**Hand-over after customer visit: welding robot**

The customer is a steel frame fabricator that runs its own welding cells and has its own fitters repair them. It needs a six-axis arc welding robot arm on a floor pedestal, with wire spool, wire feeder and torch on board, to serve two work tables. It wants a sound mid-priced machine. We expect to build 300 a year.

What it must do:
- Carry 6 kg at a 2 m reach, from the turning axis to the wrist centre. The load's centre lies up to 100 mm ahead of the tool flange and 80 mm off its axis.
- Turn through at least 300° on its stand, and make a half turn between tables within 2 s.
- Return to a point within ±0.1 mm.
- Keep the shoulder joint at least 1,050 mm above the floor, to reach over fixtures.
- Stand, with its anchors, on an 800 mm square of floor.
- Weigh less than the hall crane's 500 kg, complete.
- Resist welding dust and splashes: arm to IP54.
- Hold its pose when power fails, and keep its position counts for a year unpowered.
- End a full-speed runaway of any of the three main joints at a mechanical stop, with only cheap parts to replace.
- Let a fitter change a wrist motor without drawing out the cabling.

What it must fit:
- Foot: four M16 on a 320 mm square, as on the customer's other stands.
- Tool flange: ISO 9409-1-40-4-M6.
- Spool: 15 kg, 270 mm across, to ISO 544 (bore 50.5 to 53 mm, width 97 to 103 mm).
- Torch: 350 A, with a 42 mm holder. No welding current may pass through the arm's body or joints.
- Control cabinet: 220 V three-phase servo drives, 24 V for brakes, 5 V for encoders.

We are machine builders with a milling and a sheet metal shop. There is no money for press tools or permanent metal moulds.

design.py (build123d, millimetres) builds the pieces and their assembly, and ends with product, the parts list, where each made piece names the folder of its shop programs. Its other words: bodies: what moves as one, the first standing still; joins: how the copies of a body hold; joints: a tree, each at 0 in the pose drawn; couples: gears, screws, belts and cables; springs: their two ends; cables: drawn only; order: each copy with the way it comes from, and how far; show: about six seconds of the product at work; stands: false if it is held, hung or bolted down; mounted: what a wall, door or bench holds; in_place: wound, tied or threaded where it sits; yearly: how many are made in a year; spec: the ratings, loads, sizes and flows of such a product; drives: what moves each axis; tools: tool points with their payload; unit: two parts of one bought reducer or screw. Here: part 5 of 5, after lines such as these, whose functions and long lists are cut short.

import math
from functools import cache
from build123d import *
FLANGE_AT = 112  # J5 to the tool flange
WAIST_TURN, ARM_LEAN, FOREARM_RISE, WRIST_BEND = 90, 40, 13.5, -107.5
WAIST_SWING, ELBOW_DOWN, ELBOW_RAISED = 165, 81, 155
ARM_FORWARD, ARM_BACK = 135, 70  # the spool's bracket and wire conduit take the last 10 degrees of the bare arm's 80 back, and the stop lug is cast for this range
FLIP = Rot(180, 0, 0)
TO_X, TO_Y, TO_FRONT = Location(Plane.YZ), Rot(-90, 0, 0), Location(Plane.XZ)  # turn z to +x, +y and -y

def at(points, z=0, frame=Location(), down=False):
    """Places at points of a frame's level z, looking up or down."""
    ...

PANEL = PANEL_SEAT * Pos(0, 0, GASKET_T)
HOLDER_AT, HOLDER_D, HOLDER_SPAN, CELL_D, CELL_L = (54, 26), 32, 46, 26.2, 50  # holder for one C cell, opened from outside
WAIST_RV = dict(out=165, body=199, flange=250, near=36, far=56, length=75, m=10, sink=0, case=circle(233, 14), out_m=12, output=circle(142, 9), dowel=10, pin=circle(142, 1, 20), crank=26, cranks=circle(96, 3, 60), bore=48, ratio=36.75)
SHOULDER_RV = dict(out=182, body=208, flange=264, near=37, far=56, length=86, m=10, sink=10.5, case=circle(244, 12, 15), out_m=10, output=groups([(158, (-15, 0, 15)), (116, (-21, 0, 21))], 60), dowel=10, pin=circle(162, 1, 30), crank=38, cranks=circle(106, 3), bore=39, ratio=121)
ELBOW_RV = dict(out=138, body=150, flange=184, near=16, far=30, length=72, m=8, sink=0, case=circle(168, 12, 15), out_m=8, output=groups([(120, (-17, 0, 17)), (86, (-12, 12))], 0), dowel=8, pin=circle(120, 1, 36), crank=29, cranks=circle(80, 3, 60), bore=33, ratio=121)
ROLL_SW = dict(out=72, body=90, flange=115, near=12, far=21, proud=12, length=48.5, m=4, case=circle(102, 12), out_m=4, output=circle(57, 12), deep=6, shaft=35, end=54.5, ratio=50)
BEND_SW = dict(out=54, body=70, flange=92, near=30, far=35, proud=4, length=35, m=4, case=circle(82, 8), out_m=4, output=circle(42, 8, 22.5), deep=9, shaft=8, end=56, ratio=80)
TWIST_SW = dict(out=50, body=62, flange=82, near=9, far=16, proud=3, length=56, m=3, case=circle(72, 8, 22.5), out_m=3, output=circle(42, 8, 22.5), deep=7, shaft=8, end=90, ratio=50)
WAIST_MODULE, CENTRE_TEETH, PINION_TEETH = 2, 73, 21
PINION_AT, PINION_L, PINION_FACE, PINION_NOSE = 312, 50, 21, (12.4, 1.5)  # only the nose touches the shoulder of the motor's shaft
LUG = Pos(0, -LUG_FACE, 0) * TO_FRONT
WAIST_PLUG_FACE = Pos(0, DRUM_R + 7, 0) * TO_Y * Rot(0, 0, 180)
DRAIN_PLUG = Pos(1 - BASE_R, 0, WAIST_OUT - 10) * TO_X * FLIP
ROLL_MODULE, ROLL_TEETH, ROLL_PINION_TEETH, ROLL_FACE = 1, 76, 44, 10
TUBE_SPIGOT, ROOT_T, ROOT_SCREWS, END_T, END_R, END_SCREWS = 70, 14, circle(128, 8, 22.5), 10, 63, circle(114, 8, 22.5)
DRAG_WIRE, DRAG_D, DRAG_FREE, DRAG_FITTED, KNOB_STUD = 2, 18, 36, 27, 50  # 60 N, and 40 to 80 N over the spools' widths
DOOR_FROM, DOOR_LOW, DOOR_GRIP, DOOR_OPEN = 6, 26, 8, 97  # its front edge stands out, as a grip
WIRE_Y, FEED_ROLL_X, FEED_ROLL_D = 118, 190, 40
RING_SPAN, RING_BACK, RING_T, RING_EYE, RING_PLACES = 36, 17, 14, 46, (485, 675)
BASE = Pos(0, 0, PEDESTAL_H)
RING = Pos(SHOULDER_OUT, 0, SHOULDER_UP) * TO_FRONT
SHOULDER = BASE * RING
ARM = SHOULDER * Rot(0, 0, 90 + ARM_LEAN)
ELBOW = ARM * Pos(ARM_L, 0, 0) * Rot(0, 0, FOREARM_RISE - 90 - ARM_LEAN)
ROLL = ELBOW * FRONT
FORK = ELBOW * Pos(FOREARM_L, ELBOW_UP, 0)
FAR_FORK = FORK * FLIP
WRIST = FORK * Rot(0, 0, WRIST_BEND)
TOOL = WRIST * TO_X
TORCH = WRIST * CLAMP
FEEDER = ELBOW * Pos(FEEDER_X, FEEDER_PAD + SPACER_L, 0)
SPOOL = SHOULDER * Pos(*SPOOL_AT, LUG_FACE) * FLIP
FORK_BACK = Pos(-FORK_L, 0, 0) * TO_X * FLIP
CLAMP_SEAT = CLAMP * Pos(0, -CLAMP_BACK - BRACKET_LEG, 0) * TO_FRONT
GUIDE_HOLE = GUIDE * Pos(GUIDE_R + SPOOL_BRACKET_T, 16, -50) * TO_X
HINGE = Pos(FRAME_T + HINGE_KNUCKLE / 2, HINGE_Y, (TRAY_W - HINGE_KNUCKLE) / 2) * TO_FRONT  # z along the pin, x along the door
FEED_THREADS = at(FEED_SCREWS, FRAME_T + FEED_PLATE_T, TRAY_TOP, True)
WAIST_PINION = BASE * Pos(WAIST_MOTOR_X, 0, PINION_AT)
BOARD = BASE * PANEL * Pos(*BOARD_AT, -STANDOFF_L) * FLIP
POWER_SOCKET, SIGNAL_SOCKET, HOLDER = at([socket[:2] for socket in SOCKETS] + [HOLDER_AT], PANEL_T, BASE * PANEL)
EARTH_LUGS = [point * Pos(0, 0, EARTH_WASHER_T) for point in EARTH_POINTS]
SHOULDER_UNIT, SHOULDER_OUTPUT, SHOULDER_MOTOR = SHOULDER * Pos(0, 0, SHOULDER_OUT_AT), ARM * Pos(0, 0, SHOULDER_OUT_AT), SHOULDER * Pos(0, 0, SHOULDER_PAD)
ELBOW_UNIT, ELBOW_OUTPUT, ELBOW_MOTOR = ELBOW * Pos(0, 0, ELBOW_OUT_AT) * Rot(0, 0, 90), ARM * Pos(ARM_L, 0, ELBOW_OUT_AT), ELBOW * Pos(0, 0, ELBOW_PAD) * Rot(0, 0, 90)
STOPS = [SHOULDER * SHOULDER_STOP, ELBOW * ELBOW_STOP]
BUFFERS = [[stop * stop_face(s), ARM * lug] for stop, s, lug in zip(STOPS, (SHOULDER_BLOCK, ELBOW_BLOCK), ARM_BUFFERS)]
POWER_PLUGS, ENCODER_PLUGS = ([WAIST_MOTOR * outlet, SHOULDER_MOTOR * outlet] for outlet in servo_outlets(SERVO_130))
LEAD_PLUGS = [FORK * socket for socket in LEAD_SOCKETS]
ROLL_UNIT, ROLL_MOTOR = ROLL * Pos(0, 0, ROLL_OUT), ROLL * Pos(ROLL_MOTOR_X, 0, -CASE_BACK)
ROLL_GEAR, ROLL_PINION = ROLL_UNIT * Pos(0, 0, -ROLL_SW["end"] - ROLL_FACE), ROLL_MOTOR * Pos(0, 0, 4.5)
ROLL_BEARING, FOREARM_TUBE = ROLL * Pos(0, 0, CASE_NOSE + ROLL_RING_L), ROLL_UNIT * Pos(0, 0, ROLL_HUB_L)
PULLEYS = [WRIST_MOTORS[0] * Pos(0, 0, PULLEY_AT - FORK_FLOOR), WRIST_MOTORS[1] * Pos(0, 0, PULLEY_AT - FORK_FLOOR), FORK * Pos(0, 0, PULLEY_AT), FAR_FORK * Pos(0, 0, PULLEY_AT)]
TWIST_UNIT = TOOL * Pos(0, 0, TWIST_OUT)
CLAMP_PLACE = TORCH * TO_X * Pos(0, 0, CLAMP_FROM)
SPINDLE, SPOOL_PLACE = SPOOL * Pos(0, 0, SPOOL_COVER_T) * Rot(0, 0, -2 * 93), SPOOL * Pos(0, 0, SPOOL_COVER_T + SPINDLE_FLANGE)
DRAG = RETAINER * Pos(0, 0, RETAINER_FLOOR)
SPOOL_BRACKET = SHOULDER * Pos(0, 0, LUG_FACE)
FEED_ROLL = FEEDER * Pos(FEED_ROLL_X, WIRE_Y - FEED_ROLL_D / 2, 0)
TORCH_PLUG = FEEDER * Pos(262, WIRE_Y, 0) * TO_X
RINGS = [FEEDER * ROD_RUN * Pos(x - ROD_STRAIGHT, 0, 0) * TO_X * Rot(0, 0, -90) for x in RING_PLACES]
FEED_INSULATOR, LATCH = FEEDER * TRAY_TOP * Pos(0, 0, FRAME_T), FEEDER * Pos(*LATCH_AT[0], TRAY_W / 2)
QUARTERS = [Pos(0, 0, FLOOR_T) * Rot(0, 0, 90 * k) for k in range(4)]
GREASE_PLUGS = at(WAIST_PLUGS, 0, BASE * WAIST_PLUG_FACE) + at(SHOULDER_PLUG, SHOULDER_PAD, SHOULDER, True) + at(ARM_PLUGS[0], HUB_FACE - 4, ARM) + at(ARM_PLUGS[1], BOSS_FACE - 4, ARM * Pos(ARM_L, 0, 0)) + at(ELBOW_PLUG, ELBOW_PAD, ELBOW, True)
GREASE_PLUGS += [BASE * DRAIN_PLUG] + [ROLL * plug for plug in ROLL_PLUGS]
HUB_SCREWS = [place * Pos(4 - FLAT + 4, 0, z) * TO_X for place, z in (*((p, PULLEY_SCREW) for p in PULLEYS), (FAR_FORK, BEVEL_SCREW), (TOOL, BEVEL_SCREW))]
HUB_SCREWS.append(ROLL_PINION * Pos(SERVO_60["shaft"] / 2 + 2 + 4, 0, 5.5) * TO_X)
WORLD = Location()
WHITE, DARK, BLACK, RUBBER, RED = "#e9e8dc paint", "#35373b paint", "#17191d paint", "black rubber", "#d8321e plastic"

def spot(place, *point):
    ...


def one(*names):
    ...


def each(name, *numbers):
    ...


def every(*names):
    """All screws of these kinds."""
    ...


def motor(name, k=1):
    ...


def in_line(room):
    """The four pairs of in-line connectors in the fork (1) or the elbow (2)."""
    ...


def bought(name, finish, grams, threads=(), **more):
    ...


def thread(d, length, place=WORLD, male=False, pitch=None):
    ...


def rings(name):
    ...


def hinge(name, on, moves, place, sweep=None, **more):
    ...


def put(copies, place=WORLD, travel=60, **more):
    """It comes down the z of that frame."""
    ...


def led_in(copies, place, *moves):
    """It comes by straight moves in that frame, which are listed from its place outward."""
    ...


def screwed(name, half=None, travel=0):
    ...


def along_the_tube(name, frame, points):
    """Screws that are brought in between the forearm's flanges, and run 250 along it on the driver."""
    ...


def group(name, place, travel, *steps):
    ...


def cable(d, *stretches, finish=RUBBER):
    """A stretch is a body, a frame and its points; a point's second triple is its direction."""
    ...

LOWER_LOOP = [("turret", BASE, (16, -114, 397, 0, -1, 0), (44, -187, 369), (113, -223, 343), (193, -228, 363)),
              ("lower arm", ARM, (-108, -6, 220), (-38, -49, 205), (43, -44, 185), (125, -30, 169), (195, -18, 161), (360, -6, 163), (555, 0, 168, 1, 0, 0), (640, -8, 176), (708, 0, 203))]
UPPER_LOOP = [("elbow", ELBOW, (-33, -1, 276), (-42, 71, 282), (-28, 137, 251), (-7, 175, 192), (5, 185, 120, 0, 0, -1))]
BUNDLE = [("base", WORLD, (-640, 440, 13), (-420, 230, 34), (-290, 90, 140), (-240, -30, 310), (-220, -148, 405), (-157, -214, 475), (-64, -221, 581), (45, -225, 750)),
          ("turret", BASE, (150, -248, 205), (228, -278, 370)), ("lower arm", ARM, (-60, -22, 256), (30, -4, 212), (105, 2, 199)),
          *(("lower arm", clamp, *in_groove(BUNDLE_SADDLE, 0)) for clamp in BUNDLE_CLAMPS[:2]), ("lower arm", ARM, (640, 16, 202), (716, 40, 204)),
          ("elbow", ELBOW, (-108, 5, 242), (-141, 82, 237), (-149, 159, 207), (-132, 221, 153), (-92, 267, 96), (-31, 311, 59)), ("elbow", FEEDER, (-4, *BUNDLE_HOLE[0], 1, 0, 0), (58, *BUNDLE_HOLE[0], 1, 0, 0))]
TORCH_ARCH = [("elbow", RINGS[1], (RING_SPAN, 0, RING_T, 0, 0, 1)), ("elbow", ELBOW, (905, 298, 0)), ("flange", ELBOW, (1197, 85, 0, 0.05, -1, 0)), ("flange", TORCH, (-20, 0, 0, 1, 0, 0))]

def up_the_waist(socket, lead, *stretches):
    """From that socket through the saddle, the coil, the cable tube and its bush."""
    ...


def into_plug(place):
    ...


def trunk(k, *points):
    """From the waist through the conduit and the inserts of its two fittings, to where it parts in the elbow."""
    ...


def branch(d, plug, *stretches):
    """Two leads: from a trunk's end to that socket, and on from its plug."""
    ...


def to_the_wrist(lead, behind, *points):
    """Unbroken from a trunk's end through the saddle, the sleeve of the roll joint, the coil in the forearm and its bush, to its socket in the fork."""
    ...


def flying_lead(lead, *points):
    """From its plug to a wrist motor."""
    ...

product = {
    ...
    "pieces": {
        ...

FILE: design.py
        "Forearm bush": bought("split cable clamp bush for a 60 mm bore, four leads, rubber", RUBBER, 26, material="rubber"),
        "Bundle grommet": bought("rubber grommet for a 32 mm hole, 32 x 26, 1.9 mm panel", RUBBER, 4, material="rubber"),
        "Spool": bought("D270 spool of 1.0 mm welding wire, 15 kg", "#3a3d42 plastic", 700, material="PS"),
        "Welding wire": bought("D270 spool of 1.0 mm welding wire, 15 kg", "copper", 15000),
        "Spool cover": bought("dust cover for wire spools, 300 across, polycarbonate", "clear", 420, material="PC"),
        "Felt ring": bought("self-adhesive felt ring 52 x 78 x 2.5", "grey felt", 2, material="felt"),
        "Wire feeder": bought("wire feed unit with gear motor 24 V 80 W and encoder", "#2b2d31 paint", 2900, [thread(6, 10, p) for p in FEED_THREADS] + [thread(18, 24, Pos(262, WIRE_Y, 0) * TO_X, pitch=1.5)]),
        "Feed roll": bought("wire feed unit with gear motor 24 V 80 W and encoder", "steel", 150),
        "Gas valve": bought("solenoid gas valve 24 V 5 W", "brass", 130, [thread(4, 8, p) for p in at([(0, 12), (0, -12)], down=True)]),
        "Torch plug": bought("central plug of a 350 A torch cable", "black plastic", 180, [thread(18, 24, male=True, pitch=1.5)]),
        **{name: bought("robot MAG torch 350 A, air-cooled, with crash mount and switch", finish, grams) for name, finish, grams in (
            ("Torch body", "brass", 620), ("Crash mount", "aluminium", 380), ("Torch boot", RUBBER, 40), ("Torch neck", BLACK, 220), ("Gas nozzle", "brass", 90))},
    },
    "bodies": {
        "base": one("Floor plate", "Base"),
        "turret": one("Turret", "Waist bush", "Waist reducer case", "Waist O-ring", "Centre bearing outer ring", "Waist seal", "Waist buffer", "Shoulder reducer case", "Shoulder O-ring", "Shoulder stop", "Shoulder buffer", "Conduit fitting", "Conduit insert",
                      "Spool bracket", "Bracket plate", "Wire ferrule", "Spool cover", "Spool spindle", "Spindle dowel", "Spool retainer", "Felt ring", "Drag spring", "Drag knob") + motor("Main")[:3] + motor("Main", 2)[:3]
        + [copy for name in ("Main motor O-ring", "Motor power plug", "Motor encoder plug") for copy in each(name, 1, 2)] + each("Grease plug", 1, 2, 3)
        + every("Shoulder stop screw", "Waist case screw", "Waist motor screw", "Buffer screw", "Shoulder case screw", "Shoulder motor screw", "Lug screw", "Spindle screw"),
        "waist input": one("Waist centre gear", "Centre bearing inner ring"),
        "waist rotor": one("Main motor rotor", "Waist pinion", "Pinion washer", "Pinion screw"),
        "shoulder rotor": ["Main motor rotor-2"] + one("Shoulder input gear", "Input screw"),
        "spool": one("Spool", "Welding wire"),
        "lower arm": one("Lower arm", "Shoulder reducer carrier", "Elbow reducer carrier", "Elbow dowel") + ["Output dowel-2", "Shoulder buffer-2", "Elbow buffer-2"] + each("Grease plug", 4, 5) + each("Bundle saddle", 1, 2)
        + every("Shoulder output screw", "Elbow output screw", "Pad screw"),
        "elbow": one("Elbow housing", "Elbow reducer case", "Elbow O-ring", "Elbow gasket", "Elbow cover", "Roll case", "Roll seal", "Roll reducer housing", "Roll ring", "Roll bearing outer ring", "Feeder tray", "Feeder frame",
                     "Wall leaf", "Latch stud", "Feeder hood", "Feeder insulator", "Wire feeder", "Gas valve", "Torch plug", "Bundle grommet", "Cable rod", "Rod grommet", "Service gasket", "Service cover", "Elbow motor O-ring", "Roll motor O-ring")
        + each("Clinch nut", 1, 2, 3, 4) + each("Hinge rivet", 1, 2, 3) + motor("Elbow")[:3] + motor("Roll")[:3] + ["Elbow stop-1", "Elbow buffer-1", "Conduit fitting-2"] + each("Grease plug", 6, 8, 9, 10)
        + [copy for pair in in_line(2) for copy in pair] + one("Clamp plate", "Roll saddle", "Saddle stand") + ["Conduit insert-2", "Bundle saddle-3"]
        + one("Case dowel", "Case diamond pin") + [copy for name in ("Rod nut", "Cable ring", "Ring screw") for copy in each(name, 1, 2)] + each("Tray spacer", 1, 2, 3, 4) + each("Grommet", 1, 2, 3) + every("Stop screw", "Clamp plate screw", "Roll saddle screw", "Stand screw")
        + every("Elbow case screw", "Elbow motor screw", "Elbow cover screw", "Service screw", "Roll case screw", "Roll motor screw", "Roll unit screw", "Roll ring screw", "Tray screw", "Feeder screw", "Insulator screw", "Valve screw", "Hood screw"),
        "door": one("Feeder door", "Door leaf") + each("Hinge rivet", 4, 5, 6),
        "latch": one("Latch button"),
        "elbow rotor": one("Elbow motor rotor", "Elbow input gear") + ["Input screw-2"],
        "feed roll": one("Feed roll"),
        "roll input": one("Roll wave generator", "Roll gear") + every("Roll gear screw"),
        "roll rotor": one("Roll motor rotor", "Roll pinion") + ["Hub screw-7"],
        "forearm": one("Forearm tube", "Forearm bush", "Fork", "Roll reducer output", "Roll hub", "Roll bearing inner ring", "Cable sleeve", "Root dowel", "Fork dowel", "Bend reducer housing", "Bearing cap", "Cheek bearing outer ring", "Bend belt", "Twist belt")
        + motor("Wrist")[:3] + motor("Wrist", 2)[:3] + [copy for name in ("Fork gasket", "Fork cover", "Motor plate") for copy in each(name, 1, 2)]
        + [copy for pair in in_line(1) for copy in pair] + every("Roll hub screw", "Roll bearing screw", "Root screw", "Fork screw", "Cheek screw", "Wrist motor screw", "Plate screw", "Fork cover screw"),
        "bend rotor": one("Wrist motor rotor", "Pulley", "Hub screw"),
        "twist rotor": ["Wrist motor rotor-2", "Pulley-2", "Hub screw-2"],
        "bend input": ["Bend wave generator-1", "Pulley-3", "Hub screw-3"],
        "wrist": one("Wrist body", "Wrist plug", "Bend reducer output", "Trunnion", "Cheek bearing inner ring", "Bevel bearing outer ring", "Pulley bearing outer ring", "Twist reducer housing") + every("Bend output screw", "Trunnion screw", "Twist unit screw"),
        "cross shaft": one("Cross shaft", "Shaft spacer", "Cross bevel", "Bevel bearing inner ring", "Pulley bearing inner ring") + ["Pulley-4", "Hub screw-4", "Hub screw-5"],
        "twist input": ["Twist wave generator-1", "Twist bevel-1", "Hub screw-6"],
        "flange": one("Tool flange", "Twist reducer output", "Tool dowel", "Insulator", "Torch adapter", "Torch bracket", "Torch clamp", "Torch body", "Crash mount", "Torch boot", "Torch neck", "Gas nozzle")
        + each("Mount dowel", 1, 2) + one("Clamp dowel", "Clamp diamond pin") + each("Insulating bush", 1, 2, 3, 4) + each("Insulating washer", 1, 2, 3, 4) + every("Flange screw", "Tool screw", "Clamp screw", "Pinch screw"),
    },
    "joins": [
        *[[f"Column wall-{k}", plate, "weld"] for k in range(1, 5) for plate in one("Floor plate", "Top plate")],
        *[[f"Gusset-{k}", other, "weld"] for k in range(1, 5) for other in ("Floor plate-1", f"Column wall-{k % 4 + 1}", f"Column wall-{(k + 1) % 4 + 1}")],
        *[[*one(a, b), "press"] for a, b in (("Waist seal", "Turret"), ("Centre bearing inner ring", "Waist centre gear"), ("Roll seal", "Roll case"), ("Cable sleeve", "Roll hub"), ("Root dowel", "Roll hub"), ("Fork dowel", "Fork"),
                                             ("Cheek bearing outer ring", "Bearing cap"), ("Waist bumper", "Stop pin"), ("Waist bush", "Turret"),
                                             ("Foot dowel", "Top plate"), ("Foot diamond pin", "Top plate"), ("Output dowel", "Base"), ("Elbow dowel", "Lower arm"), ("Case dowel", "Elbow housing"), ("Case diamond pin", "Elbow housing"),
                                             ("Clamp dowel", "Torch clamp"), ("Clamp diamond pin", "Torch clamp"), ("Spindle dowel", "Spool spindle"), ("Latch stud", "Feeder tray"),
                                             ("Pulley bearing inner ring", "Cross shaft"), ("Bevel bearing inner ring", "Cross shaft"), ("Forearm bush", "Forearm tube"))],
        *[[f"Mount dowel-{k}", "Torch adapter-1", "press"] for k in (1, 2)], ["Output dowel-2", "Lower arm-1", "press"],
        *[[f"Conduit insert-{k}", f"Conduit fitting-{k}", "press"] for k in (1, 2)],
        *[[f"Clinch nut-{k}", "Feeder tray-1" if k < 3 else "Feeder frame-1", "press"] for k in range(1, 5)],  # the sheet flows into their knurl
        ["Felt ring-1", "Spool retainer-1", "glue"], ["Torch clamp-1", "Torch body-1", "clamp"],
    ],
    # Each range is that of one axis; the controller also keeps torch, feeder and spool apart where several axes fold together.
    "joints": [
        hinge("waist", "base", "turret", BASE, [-WAIST_SWING - WAIST_TURN, WAIST_SWING - WAIST_TURN]),
        hinge("shoulder", "turret", "lower arm", SHOULDER, [-ARM_FORWARD - ARM_LEAN, ARM_BACK - ARM_LEAN]),
        hinge("elbow", "lower arm", "elbow", ELBOW, [-ELBOW_DOWN + ARM_LEAN - FOREARM_RISE, ELBOW_RAISED + ARM_LEAN - FOREARM_RISE]),
        hinge("roll", "elbow", "forearm", ROLL_UNIT, [-180, 180]),
        hinge("bend", "forearm", "wrist", FORK, [-130 - WRIST_BEND, 130 - WRIST_BEND]),
        hinge("twist", "wrist", "flange", TWIST_UNIT, [-360, 360]),
        hinge("waist input", "turret", "waist input", BASE * Pos(0, 0, PINION_AT)), hinge("waist rotor", "turret", "waist rotor", WAIST_PINION),
        hinge("shoulder rotor", "turret", "shoulder rotor", SHOULDER_MOTOR), hinge("elbow rotor", "elbow", "elbow rotor", ELBOW_MOTOR),
        hinge("roll input", "elbow", "roll input", ROLL_GEAR), hinge("roll rotor", "elbow", "roll rotor", ROLL_MOTOR),
        hinge("bend input", "forearm", "bend input", PULLEYS[2]), hinge("bend rotor", "forearm", "bend rotor", PULLEYS[0]),
        hinge("twist input", "wrist", "twist input", TOOL), hinge("cross shaft", "wrist", "cross shaft", PULLEYS[3]), hinge("twist rotor", "forearm", "twist rotor", PULLEYS[1]),
        hinge("spool", "turret", "spool", SPOOL_PLACE * FLIP, holds_by=one("Felt ring", "Spool")), hinge("feed", "elbow", "feed roll", FEED_ROLL * FLIP),  # both turn forward as wire goes to the torch
        hinge("latch", "elbow", "latch", LATCH, holds_by=one("Latch stud", "Latch button")),
        hinge("door", "elbow", "door", FEEDER * HINGE, [0, DOOR_OPEN], after={"latch": 90}, holds_by=one("Latch button", "Feeder door")),
    ],
    "springs": [{"copy": "Drag spring-1", "from": ["turret", spot(DRAG, 0, 0, 0)], "to": ["turret", spot(DRAG, 0, 0, DRAG_FITTED)]}],
    "couples": [
        {"follows": "waist input", "drive": "waist", "ratio": -WAIST_RV["ratio"], "between": one("Waist centre gear", "Waist reducer carrier"), "unit": True},
        {"follows": "waist rotor", "drive": "waist input", "ratio": -CENTRE_TEETH / PINION_TEETH, "between": one("Waist pinion", "Waist centre gear")},
        {"follows": "shoulder rotor", "drive": "shoulder", "ratio": SHOULDER_RV["ratio"], "between": one("Shoulder input gear", "Shoulder reducer carrier"), "unit": True},
        {"follows": "elbow rotor", "drive": "elbow", "ratio": -ELBOW_RV["ratio"], "between": one("Elbow input gear", "Elbow reducer carrier"), "unit": True},
        *[{"follows": f"{name} input", "drive": name, "ratio": -unit["ratio"], "between": one(f"{name.title()} wave generator", f"{name.title()} reducer output"), "unit": True} for name, unit in (("roll", ROLL_SW), ("bend", BEND_SW), ("twist", TWIST_SW))],
        {"follows": "roll rotor", "drive": "roll input", "ratio": -ROLL_TEETH / ROLL_PINION_TEETH, "between": one("Roll pinion", "Roll gear")},
        {"follows": "bend rotor", "drive": "bend input", "ratio": 1, "between": each("Pulley", 1, 3), "belt": "Bend belt-1"},
        {"follows": "cross shaft", "drive": "twist input", "ratio": -1, "between": one("Cross bevel", "Twist bevel")},
        {"follows": "twist rotor", "drive": "cross shaft", "ratio": 1, "between": each("Pulley", 2, 4), "belt": "Twist belt-1"},  # it also turns once with each turn of the bend
    ],
    "drives": [
        {"joint": "waist", "by": one("Main motor stator", "Main motor rotor"), "rated": 970, "peak": 2450, "speed": 160, "brake": True},
        {"joint": "shoulder", "by": ["Main motor stator-2", "Main motor rotor-2"], "rated": 920, "peak": 2690, "speed": 160, "brake": True},
        {"joint": "elbow", "by": one("Elbow motor stator", "Elbow motor rotor"), "rated": 310, "peak": 925, "speed": 160, "brake": True},
        {"joint": "roll", "by": one("Roll motor stator", "Roll motor rotor"), "rated": 39, "peak": 98, "speed": 300, "brake": True},
        {"joint": "bend", "by": one("Wrist motor stator", "Wrist motor rotor"), "rated": 18, "peak": 43, "speed": 300, "brake": True},
        {"joint": "twist", "by": ["Wrist motor stator-2", "Wrist motor rotor-2"], "rated": 11, "peak": 33, "speed": 500, "brake": True, "with": "bend"},
        {"joint": "feed", "by": one("Wire feeder", "Feed roll"), "rated": 3.5, "peak": 7, "speed": 1000},
    ],
    "tools": [{"on": "Tool flange-1", "at": spot(TOOL, 0, 0, FLANGE_AT), "payload_kg": 6}],
    # Supply. The cabinet is left out; its two cables end at the base's sockets.
    #   Motor rails, 220 V three-phase from six servo drives, by the power socket: J1 and J2 10 A (30 A peak, 1.5 mm2, on its 40 A contacts), J3 4.5 A (13 A peak, 1 mm2) and J4 2.8 A (0.5 mm2) on its 16 A contacts,
    #   J5 and J6 1 A (0.5 mm2) and the brakes on its 10 A contacts; each lead has an earth core, and the socket's earth goes to the base casting and to the connector plate.
    #   The cabinet has the mains breaker, and each drive trips on overload.
    #   Brake rail, 24 V 4 A from the cabinet's brake relays: two cores in each motor's power lead.
    #   Encoder rail, 5 V 1 A from the drives, by the signal socket: a screened lead to each encoder, with a pair for data and a pair for the 3.6 V of the battery board.
    #   Each lead of J3 to J6 has one in-line connector, beside its motor. An encoder's is round, and its metal shell carries the screen; it fits no power lead, and the two motors of one room have different codings.
    #   The harness is clamped on both sides of J1 (saddle and bush) and of J4 (saddle and bush), with a coil between.
    #   Its cell gives 0.7 mA for 11000 hours, and is changed from outside with the robot switched off: the board's capacitor bridges ten minutes.
    #   Stop circuit: the two-channel stop button, the gate switch and the torch's crash switch open the cabinet's safety relay, which cuts the motor rails and drops the brakes.
    #   Welding bundle from the 350 A source: welding lead of 50 mm2, gas hose, and a control lead with 24 V 4 A for the feeder's motor, its encoder, the gas valve and the crash switch.
    #   It hangs free up to the shoulder; two saddles hold it in the lower arm, and a third in the feeder's box.
    "cables": [
        # from the cabinet: power, signals
        cable(18, ("base", POWER_SOCKET, (0, 0, 96, 0, 0, 1)), ("base", BASE, (48, 470, 60), (48, 520, -80), (45, 530, -500), (20, 660, -691, -0.3, 1, 0), (-60, 900, -691))),
        cable(14, ("base", SIGNAL_SOCKET, (0, 0, 96, 0, 0, 1)), ("base", BASE, (-12, 470, 40), (-15, 500, -120), (-15, 505, -520), (-30, 650, -693, -0.3, 1, 0), (-110, 890, -693))),
        # J1 and J2: power with brake, encoder
        up_the_waist(0, 0, ("turret", BASE, (-12, 12, 420), (-14, 80, 475), (-32, 140, 485), (-68, 150, 485)), into_plug(POWER_PLUGS[0])),
        up_the_waist(1, 1, ("turret", BASE, (-14, -2, 430), (-14, 60, 510), (-40, 132, 526), (-78, 138, 526)), into_plug(ENCODER_PLUGS[0])),
        up_the_waist(0, 2, ("turret", BASE, (2, 32, 404), (12, 88, 408), (68, 142, 370), (130, 151, 350)), into_plug(POWER_PLUGS[1])),
        up_the_waist(1, 3, ("turret", BASE, (9, 32, 400), (14, 95, 396), (70, 175, 366), (135, 192, 360)), into_plug(ENCODER_PLUGS[1])),
        # the trunks of J3 to J6, power and encoders, in their conduit
        up_the_waist(0, 4, *trunk(0, (3, -19.5, 391.5, 0.15, -1, 1), (8, -43, 400, 0.2, -1, -0.06))),
        up_the_waist(1, 5, *trunk(1, (14, -13, 390, 0.15, -1, 1), (19, -35, 399, 0.2, -1, 0))),
        cable(36, *LOWER_LOOP, *UPPER_LOOP),
        # J3, J4, J5, J6: power with brake, encoder
        *branch(7, 0, ("elbow", ELBOW, (2, 130, -56), (62, 70, -66), (88, 38, -98), (80, 8, -106), (52, 0, -106, -1, 0, 0))),
        *branch(5, 1, ("elbow", ELBOW, (-10, 160, -64), (58, 78, -72), (80, 38, -126), (70, 5, -136), (47, 0, -136, -1, 0, 0))),
        *branch(5, 2, ("elbow", ELBOW, (7, 166, -44, 0, 0, -1), (30, 166, -67, 1, 0, 0), (53, 170, -40, 0, 0, 1))),
        *branch(4, 3, ("elbow", ELBOW, (9, 194, -44, 0, 0, -1), (18.5, 182, -59, 0.6, -0.8, 0), (28, 170, -44, 0, 0, 1), (28, 170, -36, 0, 0, 1))),
        to_the_wrist(0, [(-11, 152, 25), (-15, 122, 19)], (-226, -17, -2), (-204, -31, 20), (-175, -35, 42, 1, 0, 0)),
        to_the_wrist(1, [(-13, 178, 22), (-22, 146, 17), (-19, 114, 18)], (-226, -16, 12), (-202, -31, 32), (-160, -35, 44, 1, 0, 0)),
        to_the_wrist(2, [(-2, 154, 24), (-7, 128, 19)], (-228, 15, -4), (-210, 28, -26), (-189, 34, -41, 1, 0.1, 0)),
        to_the_wrist(3, [(13, 181, 26), (7, 158, 17), (1, 137, 14, 0, -1, 0)], (-230, 13, -12), (-217, 24, -27), (-201, 33, -37, 1, 0.3, 0)),
        flying_lead(0, (-179, -23, -25, -1, 0, 0)), flying_lead(1, (-183, -22, -45, -1, 0, 0)), flying_lead(2, (-148, 23, 25, 1, 0, 0)), flying_lead(3, (-144, 22, 45, 1, 0, 0)),
        # from the cell to the battery board, and from the board to the encoder leads at the signal socket
        cable(3, ("base", HOLDER, (0, 0, 4 - CELL_L, 0, 0, -1)), ("base", BOARD, (26, -48, 54), (28, -12, 42), (28, 7, 8, 0, 0, -1))),
        cable(5, ("base", BOARD, (-20, 7, 8, 0, 0, 1), (-21, -2, 34), (-23, -27, 34)), ("base", SIGNAL_SOCKET, (0, -26, -8, 0, 0, 1))),
        # earth, from the power socket to the plate and to the base
        cable(4, ("base", POWER_SOCKET, (8, -34, -8, 0, 0, -1)), ("base", BASE * PANEL, (-22, -26, -23), (6, -20, -13)), ("base", EARTH_LUGS[0], (19, 0, 2.8, -1, 0, 0)), finish="#8fb52a plastic"),
        cable(4, ("base", POWER_SOCKET, (-8, 34, -8, 0, 0, -1)), ("base", BASE, (68, 222, 126), (84, 206, 92), (78, 202, 65)), ("base", EARTH_LUGS[1], (19, 0, 2.8, -1, 0, 0)), finish="#8fb52a plastic"),
        # welding bundle; in the box: welding lead, gas hose to and from the valve, leads of feeder and valve
        cable(26, *BUNDLE),
        cable(12, ("elbow", FEEDER, (58, 76, 37, 1, 0, 0), (122, 106, 56), (165, 165, 52), (215, 192, 24), (242, WIRE_Y + 20, 5, 0, -1, 0))),
        cable(7, ("elbow", FEEDER, (58, 62, 41, 1, 0, 0), (85, 40, 43), (113, 17, 44, 1, 0, 0))),
        cable(7, ("elbow", FEEDER, (137, 17, 44, 1, 0, 0), (220, 35, 28), (242, WIRE_Y - 20, 8, 0, 1, 0))),
        cable(6, ("elbow", FEEDER, (58, 74, 29, 1, 0, 0), (102, 122, -24), (140, 165, -45), (205, 168, -41, 1, 0, 0))),
        cable(4, ("elbow", FEEDER, (58, 66, 31, 1, 0, 0), (88, 58, 36), (114, 52, 44, 1, 0, 0))),
        # the wire, its conduit, the torch cable with its sleeve, and the crash switch's lead
        cable(1, ("turret", SPOOL_PLACE, (-68, -111, 50), (-120, -96, 48)), ("turret", SPOOL_BRACKET * GUIDE_HOLE, (0, 0, -10, 0, 0, 1), (0, 0, 14, 0, 0, 1)), finish="copper"),
        cable(10, ("turret", SPOOL_BRACKET * GUIDE_HOLE, (0, 0, 4, 0, 0, 1)), ("turret", WORLD, (-770, 10, 1425), (-986, 60, 1490), (-1298, 125, 1524), (-1521, 170, 1547), (-1600, 190, 1627)),
              ("elbow", WORLD, (-1516, 180, 1757), (-1304, 145, 1937), (-1035, 90, 2062), (-747, 25, 2140)), ("elbow", FEEDER, (-20, WIRE_Y, 0, 1, 0, 0), (135, WIRE_Y, 0, 1, 0, 0))),  # 2.5 m, for the arm's whole reach
        cable(26, ("elbow", TORCH_PLUG, (0, 0, 70, 0, 0, 1)), ("elbow", RINGS[0], (RING_SPAN, 0, 0, 0, 0, 1)), *TORCH_ARCH),
        cable(38, *TORCH_ARCH),
        cable(4, ("elbow", FEEDER, (292, WIRE_Y + 15, -4, 0, 1, 0), (325, WIRE_Y + 42, -16), (380, WIRE_Y + 28, -14)), ("elbow", RINGS[0], (RING_SPAN + 8, 14, 0, 0, 0, 1)), *TORCH_ARCH[:-1],
              ("flange", TORCH, (-20, 8, 22), (35, 16, 42), (100, 32, 36), (135, 34, 22), (120, 24, 19, -0.5, -0.7, -0.5))),
    ],
    "order": [
        # pedestal
        {"put": one("Floor plate")},
        *[put(f"Column wall-{k}", travel=700) for k in range(1, 5)], *[put(f"Gusset-{k}", QUARTERS[k - 1] * Rot(0, 0, 45) * TO_X, 220) for k in range(1, 5)], put("Top plate-1"),
        put(each("Anchor stud", *range(1, 9))), put(each("Washer", *range(1, 9))), put(each("Anchor nut", *range(1, 9))), put(one("Foot dowel", "Foot diamond pin")),
        # base and waist
        *group("base", WORLD, 60, {"put": one("Base")}, put("Output dowel-1"), put("Cable tube-1", travel=80), put("Tube O-ring-1", travel=170), put("Grease plug-7", DRAIN_PLUG),
               put("Stop pin-1", travel=80), put("Stop pin screw-1", PANEL), put("Waist bumper-1"),
               *group("turret", WORLD, 200, {"put": one("Turret")}, put("Waist bush-1", travel=60), put("Waist seal-1", FLIP, 160),
                      *group("waist reducer", FLIP, 160, {"put": one("Waist reducer case", "Waist reducer carrier", "Waist centre gear")}, put(rings("Centre")), put("Waist O-ring-1", travel=100)),
                      screwed("Waist case screw", travel=80), put("Waist buffer-1", FLIP), screwed("Buffer screw")),
               screwed("Waist output screw", travel=250), put("Waist saddle-1", FLIP, 120), screwed("Waist saddle screw", travel=120), put("Bottom gasket-1", FLIP), put("Bottom cover-1", FLIP), screwed("Bottom screw"),
               put("Earth washer-2", PANEL, 80), put("Earth lug-2", PANEL, 80), screwed("Base earth screw", travel=80), put("Panel gasket-1", PANEL),
               *group("panel", PANEL, 80, {"put": one("Connector plate")}, put(one("Socket", "Plug hood"), PANEL), put(one("Signal socket", "Signal hood"), PANEL), put("Cell holder-1", PANEL), screwed("Socket screw"),
                      screwed("Earth screw"), put("Earth washer-1", BOARD), put("Earth lug-1", BOARD), put("Earth nut-1", BOARD), put(each("Standoff", 1, 2, 3, 4), BOARD), put("Battery board-1", BOARD), screwed("Board screw")),
               screwed("Panel screw"), put("Cell-1", PANEL, 80), put("Cell cap-1", PANEL)),
        put(each("Washer", *range(9, 13))), screwed("Foot screw"),
        *group("waist motor", WORLD, 120, {"put": motor("Main")}, put("Main motor O-ring-1", FLIP, 70), put("Waist pinion-1", FLIP, 70), put("Pinion washer-1", FLIP), screwed("Pinion screw")),
        screwed("Waist motor screw"), put(each("Grease plug", 1, 2), WAIST_PLUG_FACE), *group("lower fitting", LUG, 60, {"put": ["Conduit fitting-1"]}, put("Conduit insert-1", LUG * FLIP, 20)),
        # shoulder
        *group("shoulder reducer", RING, 120, {"put": one("Shoulder reducer case", "Shoulder reducer carrier", "Shoulder input gear")}, put("Shoulder O-ring-1", RING * FLIP, 80)),
        screwed("Shoulder case screw"), put("Main motor O-ring-2", RING * FLIP), put(motor("Main", 2), RING * FLIP, 80), screwed("Shoulder motor screw"), screwed("Input screw", 0), put("Grease plug-3", RING * FLIP),
        *group("shoulder stop", RING, 60, {"put": one("Shoulder stop")}, put("Shoulder buffer-1", STOPS[0] * TO_FRONT)), screwed("Shoulder stop screw"),

        *[put([f"Motor power plug-{k + 1}", f"Motor encoder plug-{k + 1}"], POWER_PLUGS[k], 30) for k in (0, 1)],
        put("Spool bracket-1", RING), put("Bracket plate-1", RING), screwed("Lug screw"),
        *group("lower arm", RING, 60, {"put": one("Lower arm")}, put(["Output dowel-2", "Elbow dowel-1"], RING * FLIP), put("Shoulder buffer-2", BUFFERS[0][1], 20), put("Elbow buffer-2", BUFFERS[1][1], 20),
               led_in(["Bundle saddle-1"], ARM, (0, 0, -10), (-160, 0, 0), (0, 0, 70)), led_in(["Bundle saddle-2"], ARM, (0, 0, -10), (200, 0, 0), (0, 0, 70)), screwed("Pad screw")),
        screwed("Shoulder output screw", travel=130), put(each("Grease plug", 4, 5), RING),
        # elbow, with the roll joint
        *group("elbow", RING * FLIP, 60, {"put": one("Elbow housing")},
               led_in(["Clamp plate-1"], ELBOW, (0, 0, -10), (0, -60, 0), (0, 0, -120)), screwed("Clamp plate screw", travel=130), led_in(["Roll saddle-1"], ELBOW, (0, 0, -10), (0, -60, 0), (0, 0, -120)), screwed("Roll saddle screw", travel=130),
               *group("elbow reducer", RING, 120, {"put": one("Elbow reducer case", "Elbow reducer carrier", "Elbow input gear")}, put("Elbow O-ring-1", RING * FLIP, 80)),
               screwed("Elbow case screw"), put("Elbow motor O-ring-1", RING * FLIP, 160), put(motor("Elbow"), RING * FLIP, 160), screwed("Elbow motor screw", travel=180), screwed("Input screw", 1), put("Grease plug-6", RING * FLIP, 180),
               *group("elbow stop", RING, 60, {"put": one("Elbow stop")}, put("Elbow buffer-1", STOPS[1] * TO_FRONT)), screwed("Stop screw"), *group("upper fitting", RING, 60, {"put": ["Conduit fitting-2"]}, put("Conduit insert-2", RING * FLIP, 20)), put(one("Case dowel", "Case diamond pin"), ROLL),
               *[led_in(pair, ELBOW, (50, -5, 0), (0, 0, -130)) for pair in in_line(2)],
               *group("roll joint", ROLL, 170, {"put": one("Roll case")}, put("Roll seal-1", ROLL * FLIP), *[put(f"Grease plug-{k + 1}", GREASE_PLUGS[k]) for k in (7, 8, 9)],
                      *group("roll reducer", ROLL, 80, {"put": one("Roll reducer housing", "Roll reducer output", "Roll wave generator")}, put("Roll gear-1", ROLL * FLIP), screwed("Roll gear screw")),
                      screwed("Roll unit screw"),
                      *group("roll motor", ROLL * FLIP, 60, {"put": motor("Roll")}, put("Roll motor O-ring-1", ROLL), put("Roll pinion-1", ROLL), put("Hub screw-7", HUB_SCREWS[6], 20)), screwed("Roll motor screw"),
                      put("Roll ring-1", ROLL), put(rings("Roll"), ROLL), screwed("Roll ring screw"),
                      *group("roll hub", ROLL, 140, {"put": one("Roll hub")}, put("Cable sleeve-1", ROLL, 140), put("Root dowel-1", ROLL)), screwed("Roll bearing screw"), screwed("Roll hub screw")),
               screwed("Roll case screw")),
        screwed("Elbow output screw"),
        put("Forearm tube-1", ROLL), *along_the_tube("Root screw", FOREARM_TUBE, ROOT_SCREWS), put("Forearm bush-1", ROLL),
        *group("fork", ROLL, 60, {"put": one("Fork")}, put("Fork dowel-1", ROLL * FLIP), put("Wrist body-1", ROLL, 140),
               put(one("Bend reducer housing", "Bend reducer output", "Bend wave generator"), FORK), screwed("Cheek screw", 0), screwed("Bend output screw", travel=120),
               *group("trunnion", FAR_FORK, 80, {"put": one("Trunnion")}, *group("cross shaft", FORK, 80, {"put": one("Cross shaft")}, put(rings("Bevel"), FAR_FORK, 80)),  # each bearing is pressed by its inner ring, with the shaft on the anvil
                      put(rings("Pulley"), FAR_FORK), put("Cross bevel-1", FORK), put("Hub screw-5", HUB_SCREWS[4], 20)),
               screwed("Trunnion screw", travel=45),
               *group("bearing cap", FAR_FORK, 60, {"put": one("Bearing cap")}, put(rings("Cheek"), FORK)), screwed("Cheek screw", 1), put("Shaft spacer-1", FAR_FORK),
               *group("twist reducer", TOOL, 100, {"put": one("Twist reducer housing", "Twist reducer output", "Twist wave generator")}, put("Twist bevel-1", TOOL * FLIP), put("Hub screw-6", HUB_SCREWS[5], 20)),
               screwed("Twist unit screw"), put("Wrist plug-1", TOOL * FLIP), put("Tool flange-1", TOOL), screwed("Flange screw"),
               *[led_in(pair, place, (0, 35, 0), (0, 0, 100)) for pair, place in zip(in_line(1), LEAD_PLUGS)],
               *[step for k, (name, side) in enumerate((("Bend", FORK), ("Twist", FAR_FORK))) for step in (
                   *group(f"{name.lower()} motor", side, 140, {"put": motor("Wrist", k + 1)}, put(f"Motor plate-{k + 1}", side), screwed("Wrist motor screw", k), put(f"Pulley-{k + 1}", side), put(f"Hub screw-{k + 1}", HUB_SCREWS[k], 20)),
                   put(f"Pulley-{k + 3}", side), put(f"Hub screw-{k + 3}", HUB_SCREWS[k + 2], 20), {"put": one(f"{name} belt"), "in_place": "wound"}, screwed("Plate screw", k),
                   put(f"Fork gasket-{k + 1}", side), put(f"Fork cover-{k + 1}", side), screwed("Fork cover screw", k))]),
        *along_the_tube("Fork screw", FORK * FORK_BACK, END_SCREWS),
        put("Elbow gasket-1", RING * FLIP, 100), put("Elbow cover-1", RING * FLIP, 100), screwed("Elbow cover screw", travel=100),
        put("Service gasket-1", RING * FLIP, 100), put("Service cover-1", RING * FLIP, 100), screwed("Service screw"),
        # torch, spool and feeder
        put("Tool dowel-1", TOOL), put("Insulator-1", TOOL), *group("adapter", TOOL, 60, {"put": one("Torch adapter")}, put(each("Mount dowel", 1, 2), TOOL)),
        *group("torch mount", TOOL, 60, {"put": one("Torch clamp")}, put(one("Clamp dowel", "Clamp diamond pin"), WRIST * CLAMP_SEAT), put("Torch bracket-1", WRIST * CLAMP_SEAT), screwed("Clamp screw")),
        put(each("Insulating bush", 1, 2, 3, 4), TOOL), put(each("Insulating washer", 1, 2, 3, 4), TOOL), screwed("Tool screw"),
        put(one("Torch body", "Crash mount", "Torch boot", "Torch neck", "Gas nozzle"), CLAMP_PLACE, 100), screwed("Pinch screw"),
        put("Wire ferrule-1", SPOOL_BRACKET * GUIDE_HOLE), put("Spool cover-1", SPOOL), put("Spool spindle-1", SPOOL, 130), screwed("Spindle screw"), put("Spindle dowel-1", SPOOL),
        put(one("Spool", "Welding wire"), SPOOL, 130), *group("retainer", SPOOL, 60, {"put": one("Spool retainer")}, put("Felt ring-1", RING)), put("Drag spring-1", SPOOL), put("Drag knob-1", SPOOL, 80),
        put(each("Tray spacer", 1, 2, 3, 4), FEEDER * TO_Y),
        *group("feeder", FEEDER * TO_Y, 60, {"put": one("Feeder tray")}, put(each("Clinch nut", 1, 2), FEEDER, 20), put(one("Latch stud", "Latch button"), FEEDER, 20),
               *group("frame", FEEDER * TO_Y, 60, {"put": one("Feeder frame")}, put(each("Clinch nut", 3, 4), FEEDER * TO_Y * FLIP, 20),
                      *group("door", FEEDER, 60, {"put": one("Wall leaf", "Door leaf")}, put("Feeder door-1", FEEDER), put(each("Hinge rivet", 4, 5, 6), FEEDER * FLIP, 20)), put(each("Hinge rivet", 1, 2, 3), ROLL, 20)),
               put(each("Grommet", 1, 2) + one("Rod grommet"), ROLL, 20), put(["Grommet-3", "Bundle grommet-1"], ROLL * FLIP, 20),
               {"group": "feed unit", "steps": [{"put": one("Wire feeder", "Feed roll")}, put("Feeder insulator-1", FEEDER * TO_Y * FLIP), screwed("Feeder screw")]}, led_in(["@feed unit"], FEEDER, (-20, 0, 0), (0, 240, 0)), screwed("Insulator screw"),
               put("Gas valve-1", FEEDER * TO_Y, 240), screwed("Valve screw"), put("Torch plug-1", ROLL),
               put("Saddle stand-1", FEEDER * TO_Y, 240), put("Bundle saddle-3", FEEDER * TO_Y, 240), screwed("Stand screw")),
        screwed("Tray screw", travel=140), put("Rod nut-1", FEEDER * TO_Y), put("Cable rod-1", ROLL, 300), put("Rod nut-2", ROLL * FLIP, 20),
        put("Feeder hood-1", FEEDER * TO_Y, 270), screwed("Hood screw", 0), screwed("Hood screw", 1),
        *[step for k in (1, 2) for step in (put(f"Cable ring-{k}", RINGS[0], 330), put(f"Ring screw-{k}", RINGS[0] * TO_X * FLIP, 20))],
    ],
    "show": [
        {"move": {"waist": -27, "shoulder": -26, "elbow": -32, "roll": 6, "bend": 82, "twist": 22}, "seconds": 1.4},
        {"move": {"waist": -9, "shoulder": -14, "elbow": -41, "bend": 84, "twist": 28, "feed": 300, "spool": 45}, "seconds": 0.6, "steady": True},
        {"move": {"waist": 10, "shoulder": -11, "elbow": -46, "bend": 92, "twist": 32, "feed": 600, "spool": 90}, "seconds": 0.6, "steady": True},
        {"move": {"waist": 28, "shoulder": -20, "elbow": -43, "bend": 107, "feed": 900, "spool": 135}, "seconds": 0.6, "steady": True},
        {"move": {"waist": 18, "shoulder": -59, "elbow": 2, "roll": 25, "bend": 80, "twist": -10, "feed": 1400, "spool": 210}, "seconds": 0.9, "steady": True},
        {"move": {"waist": 13, "shoulder": -90, "elbow": 49, "roll": 45, "bend": 66, "twist": -50, "feed": 1900, "spool": 285}, "seconds": 0.9, "steady": True},
        {"move": {"waist": 0, "shoulder": 0, "elbow": 0, "roll": 0, "bend": 0, "twist": 0}, "seconds": 1.5},
    ],
    "stands": False,
    "mounted": one("Floor plate") + each("Anchor stud", *range(1, 9)),  # the studs are bonded into the concrete, and drawn only above it
    "spec": {"grams": 380000, "mates": [["Base-1", "holes 320"], ["Tool flange-1", "PCD 40"]], "ip": 54},
}
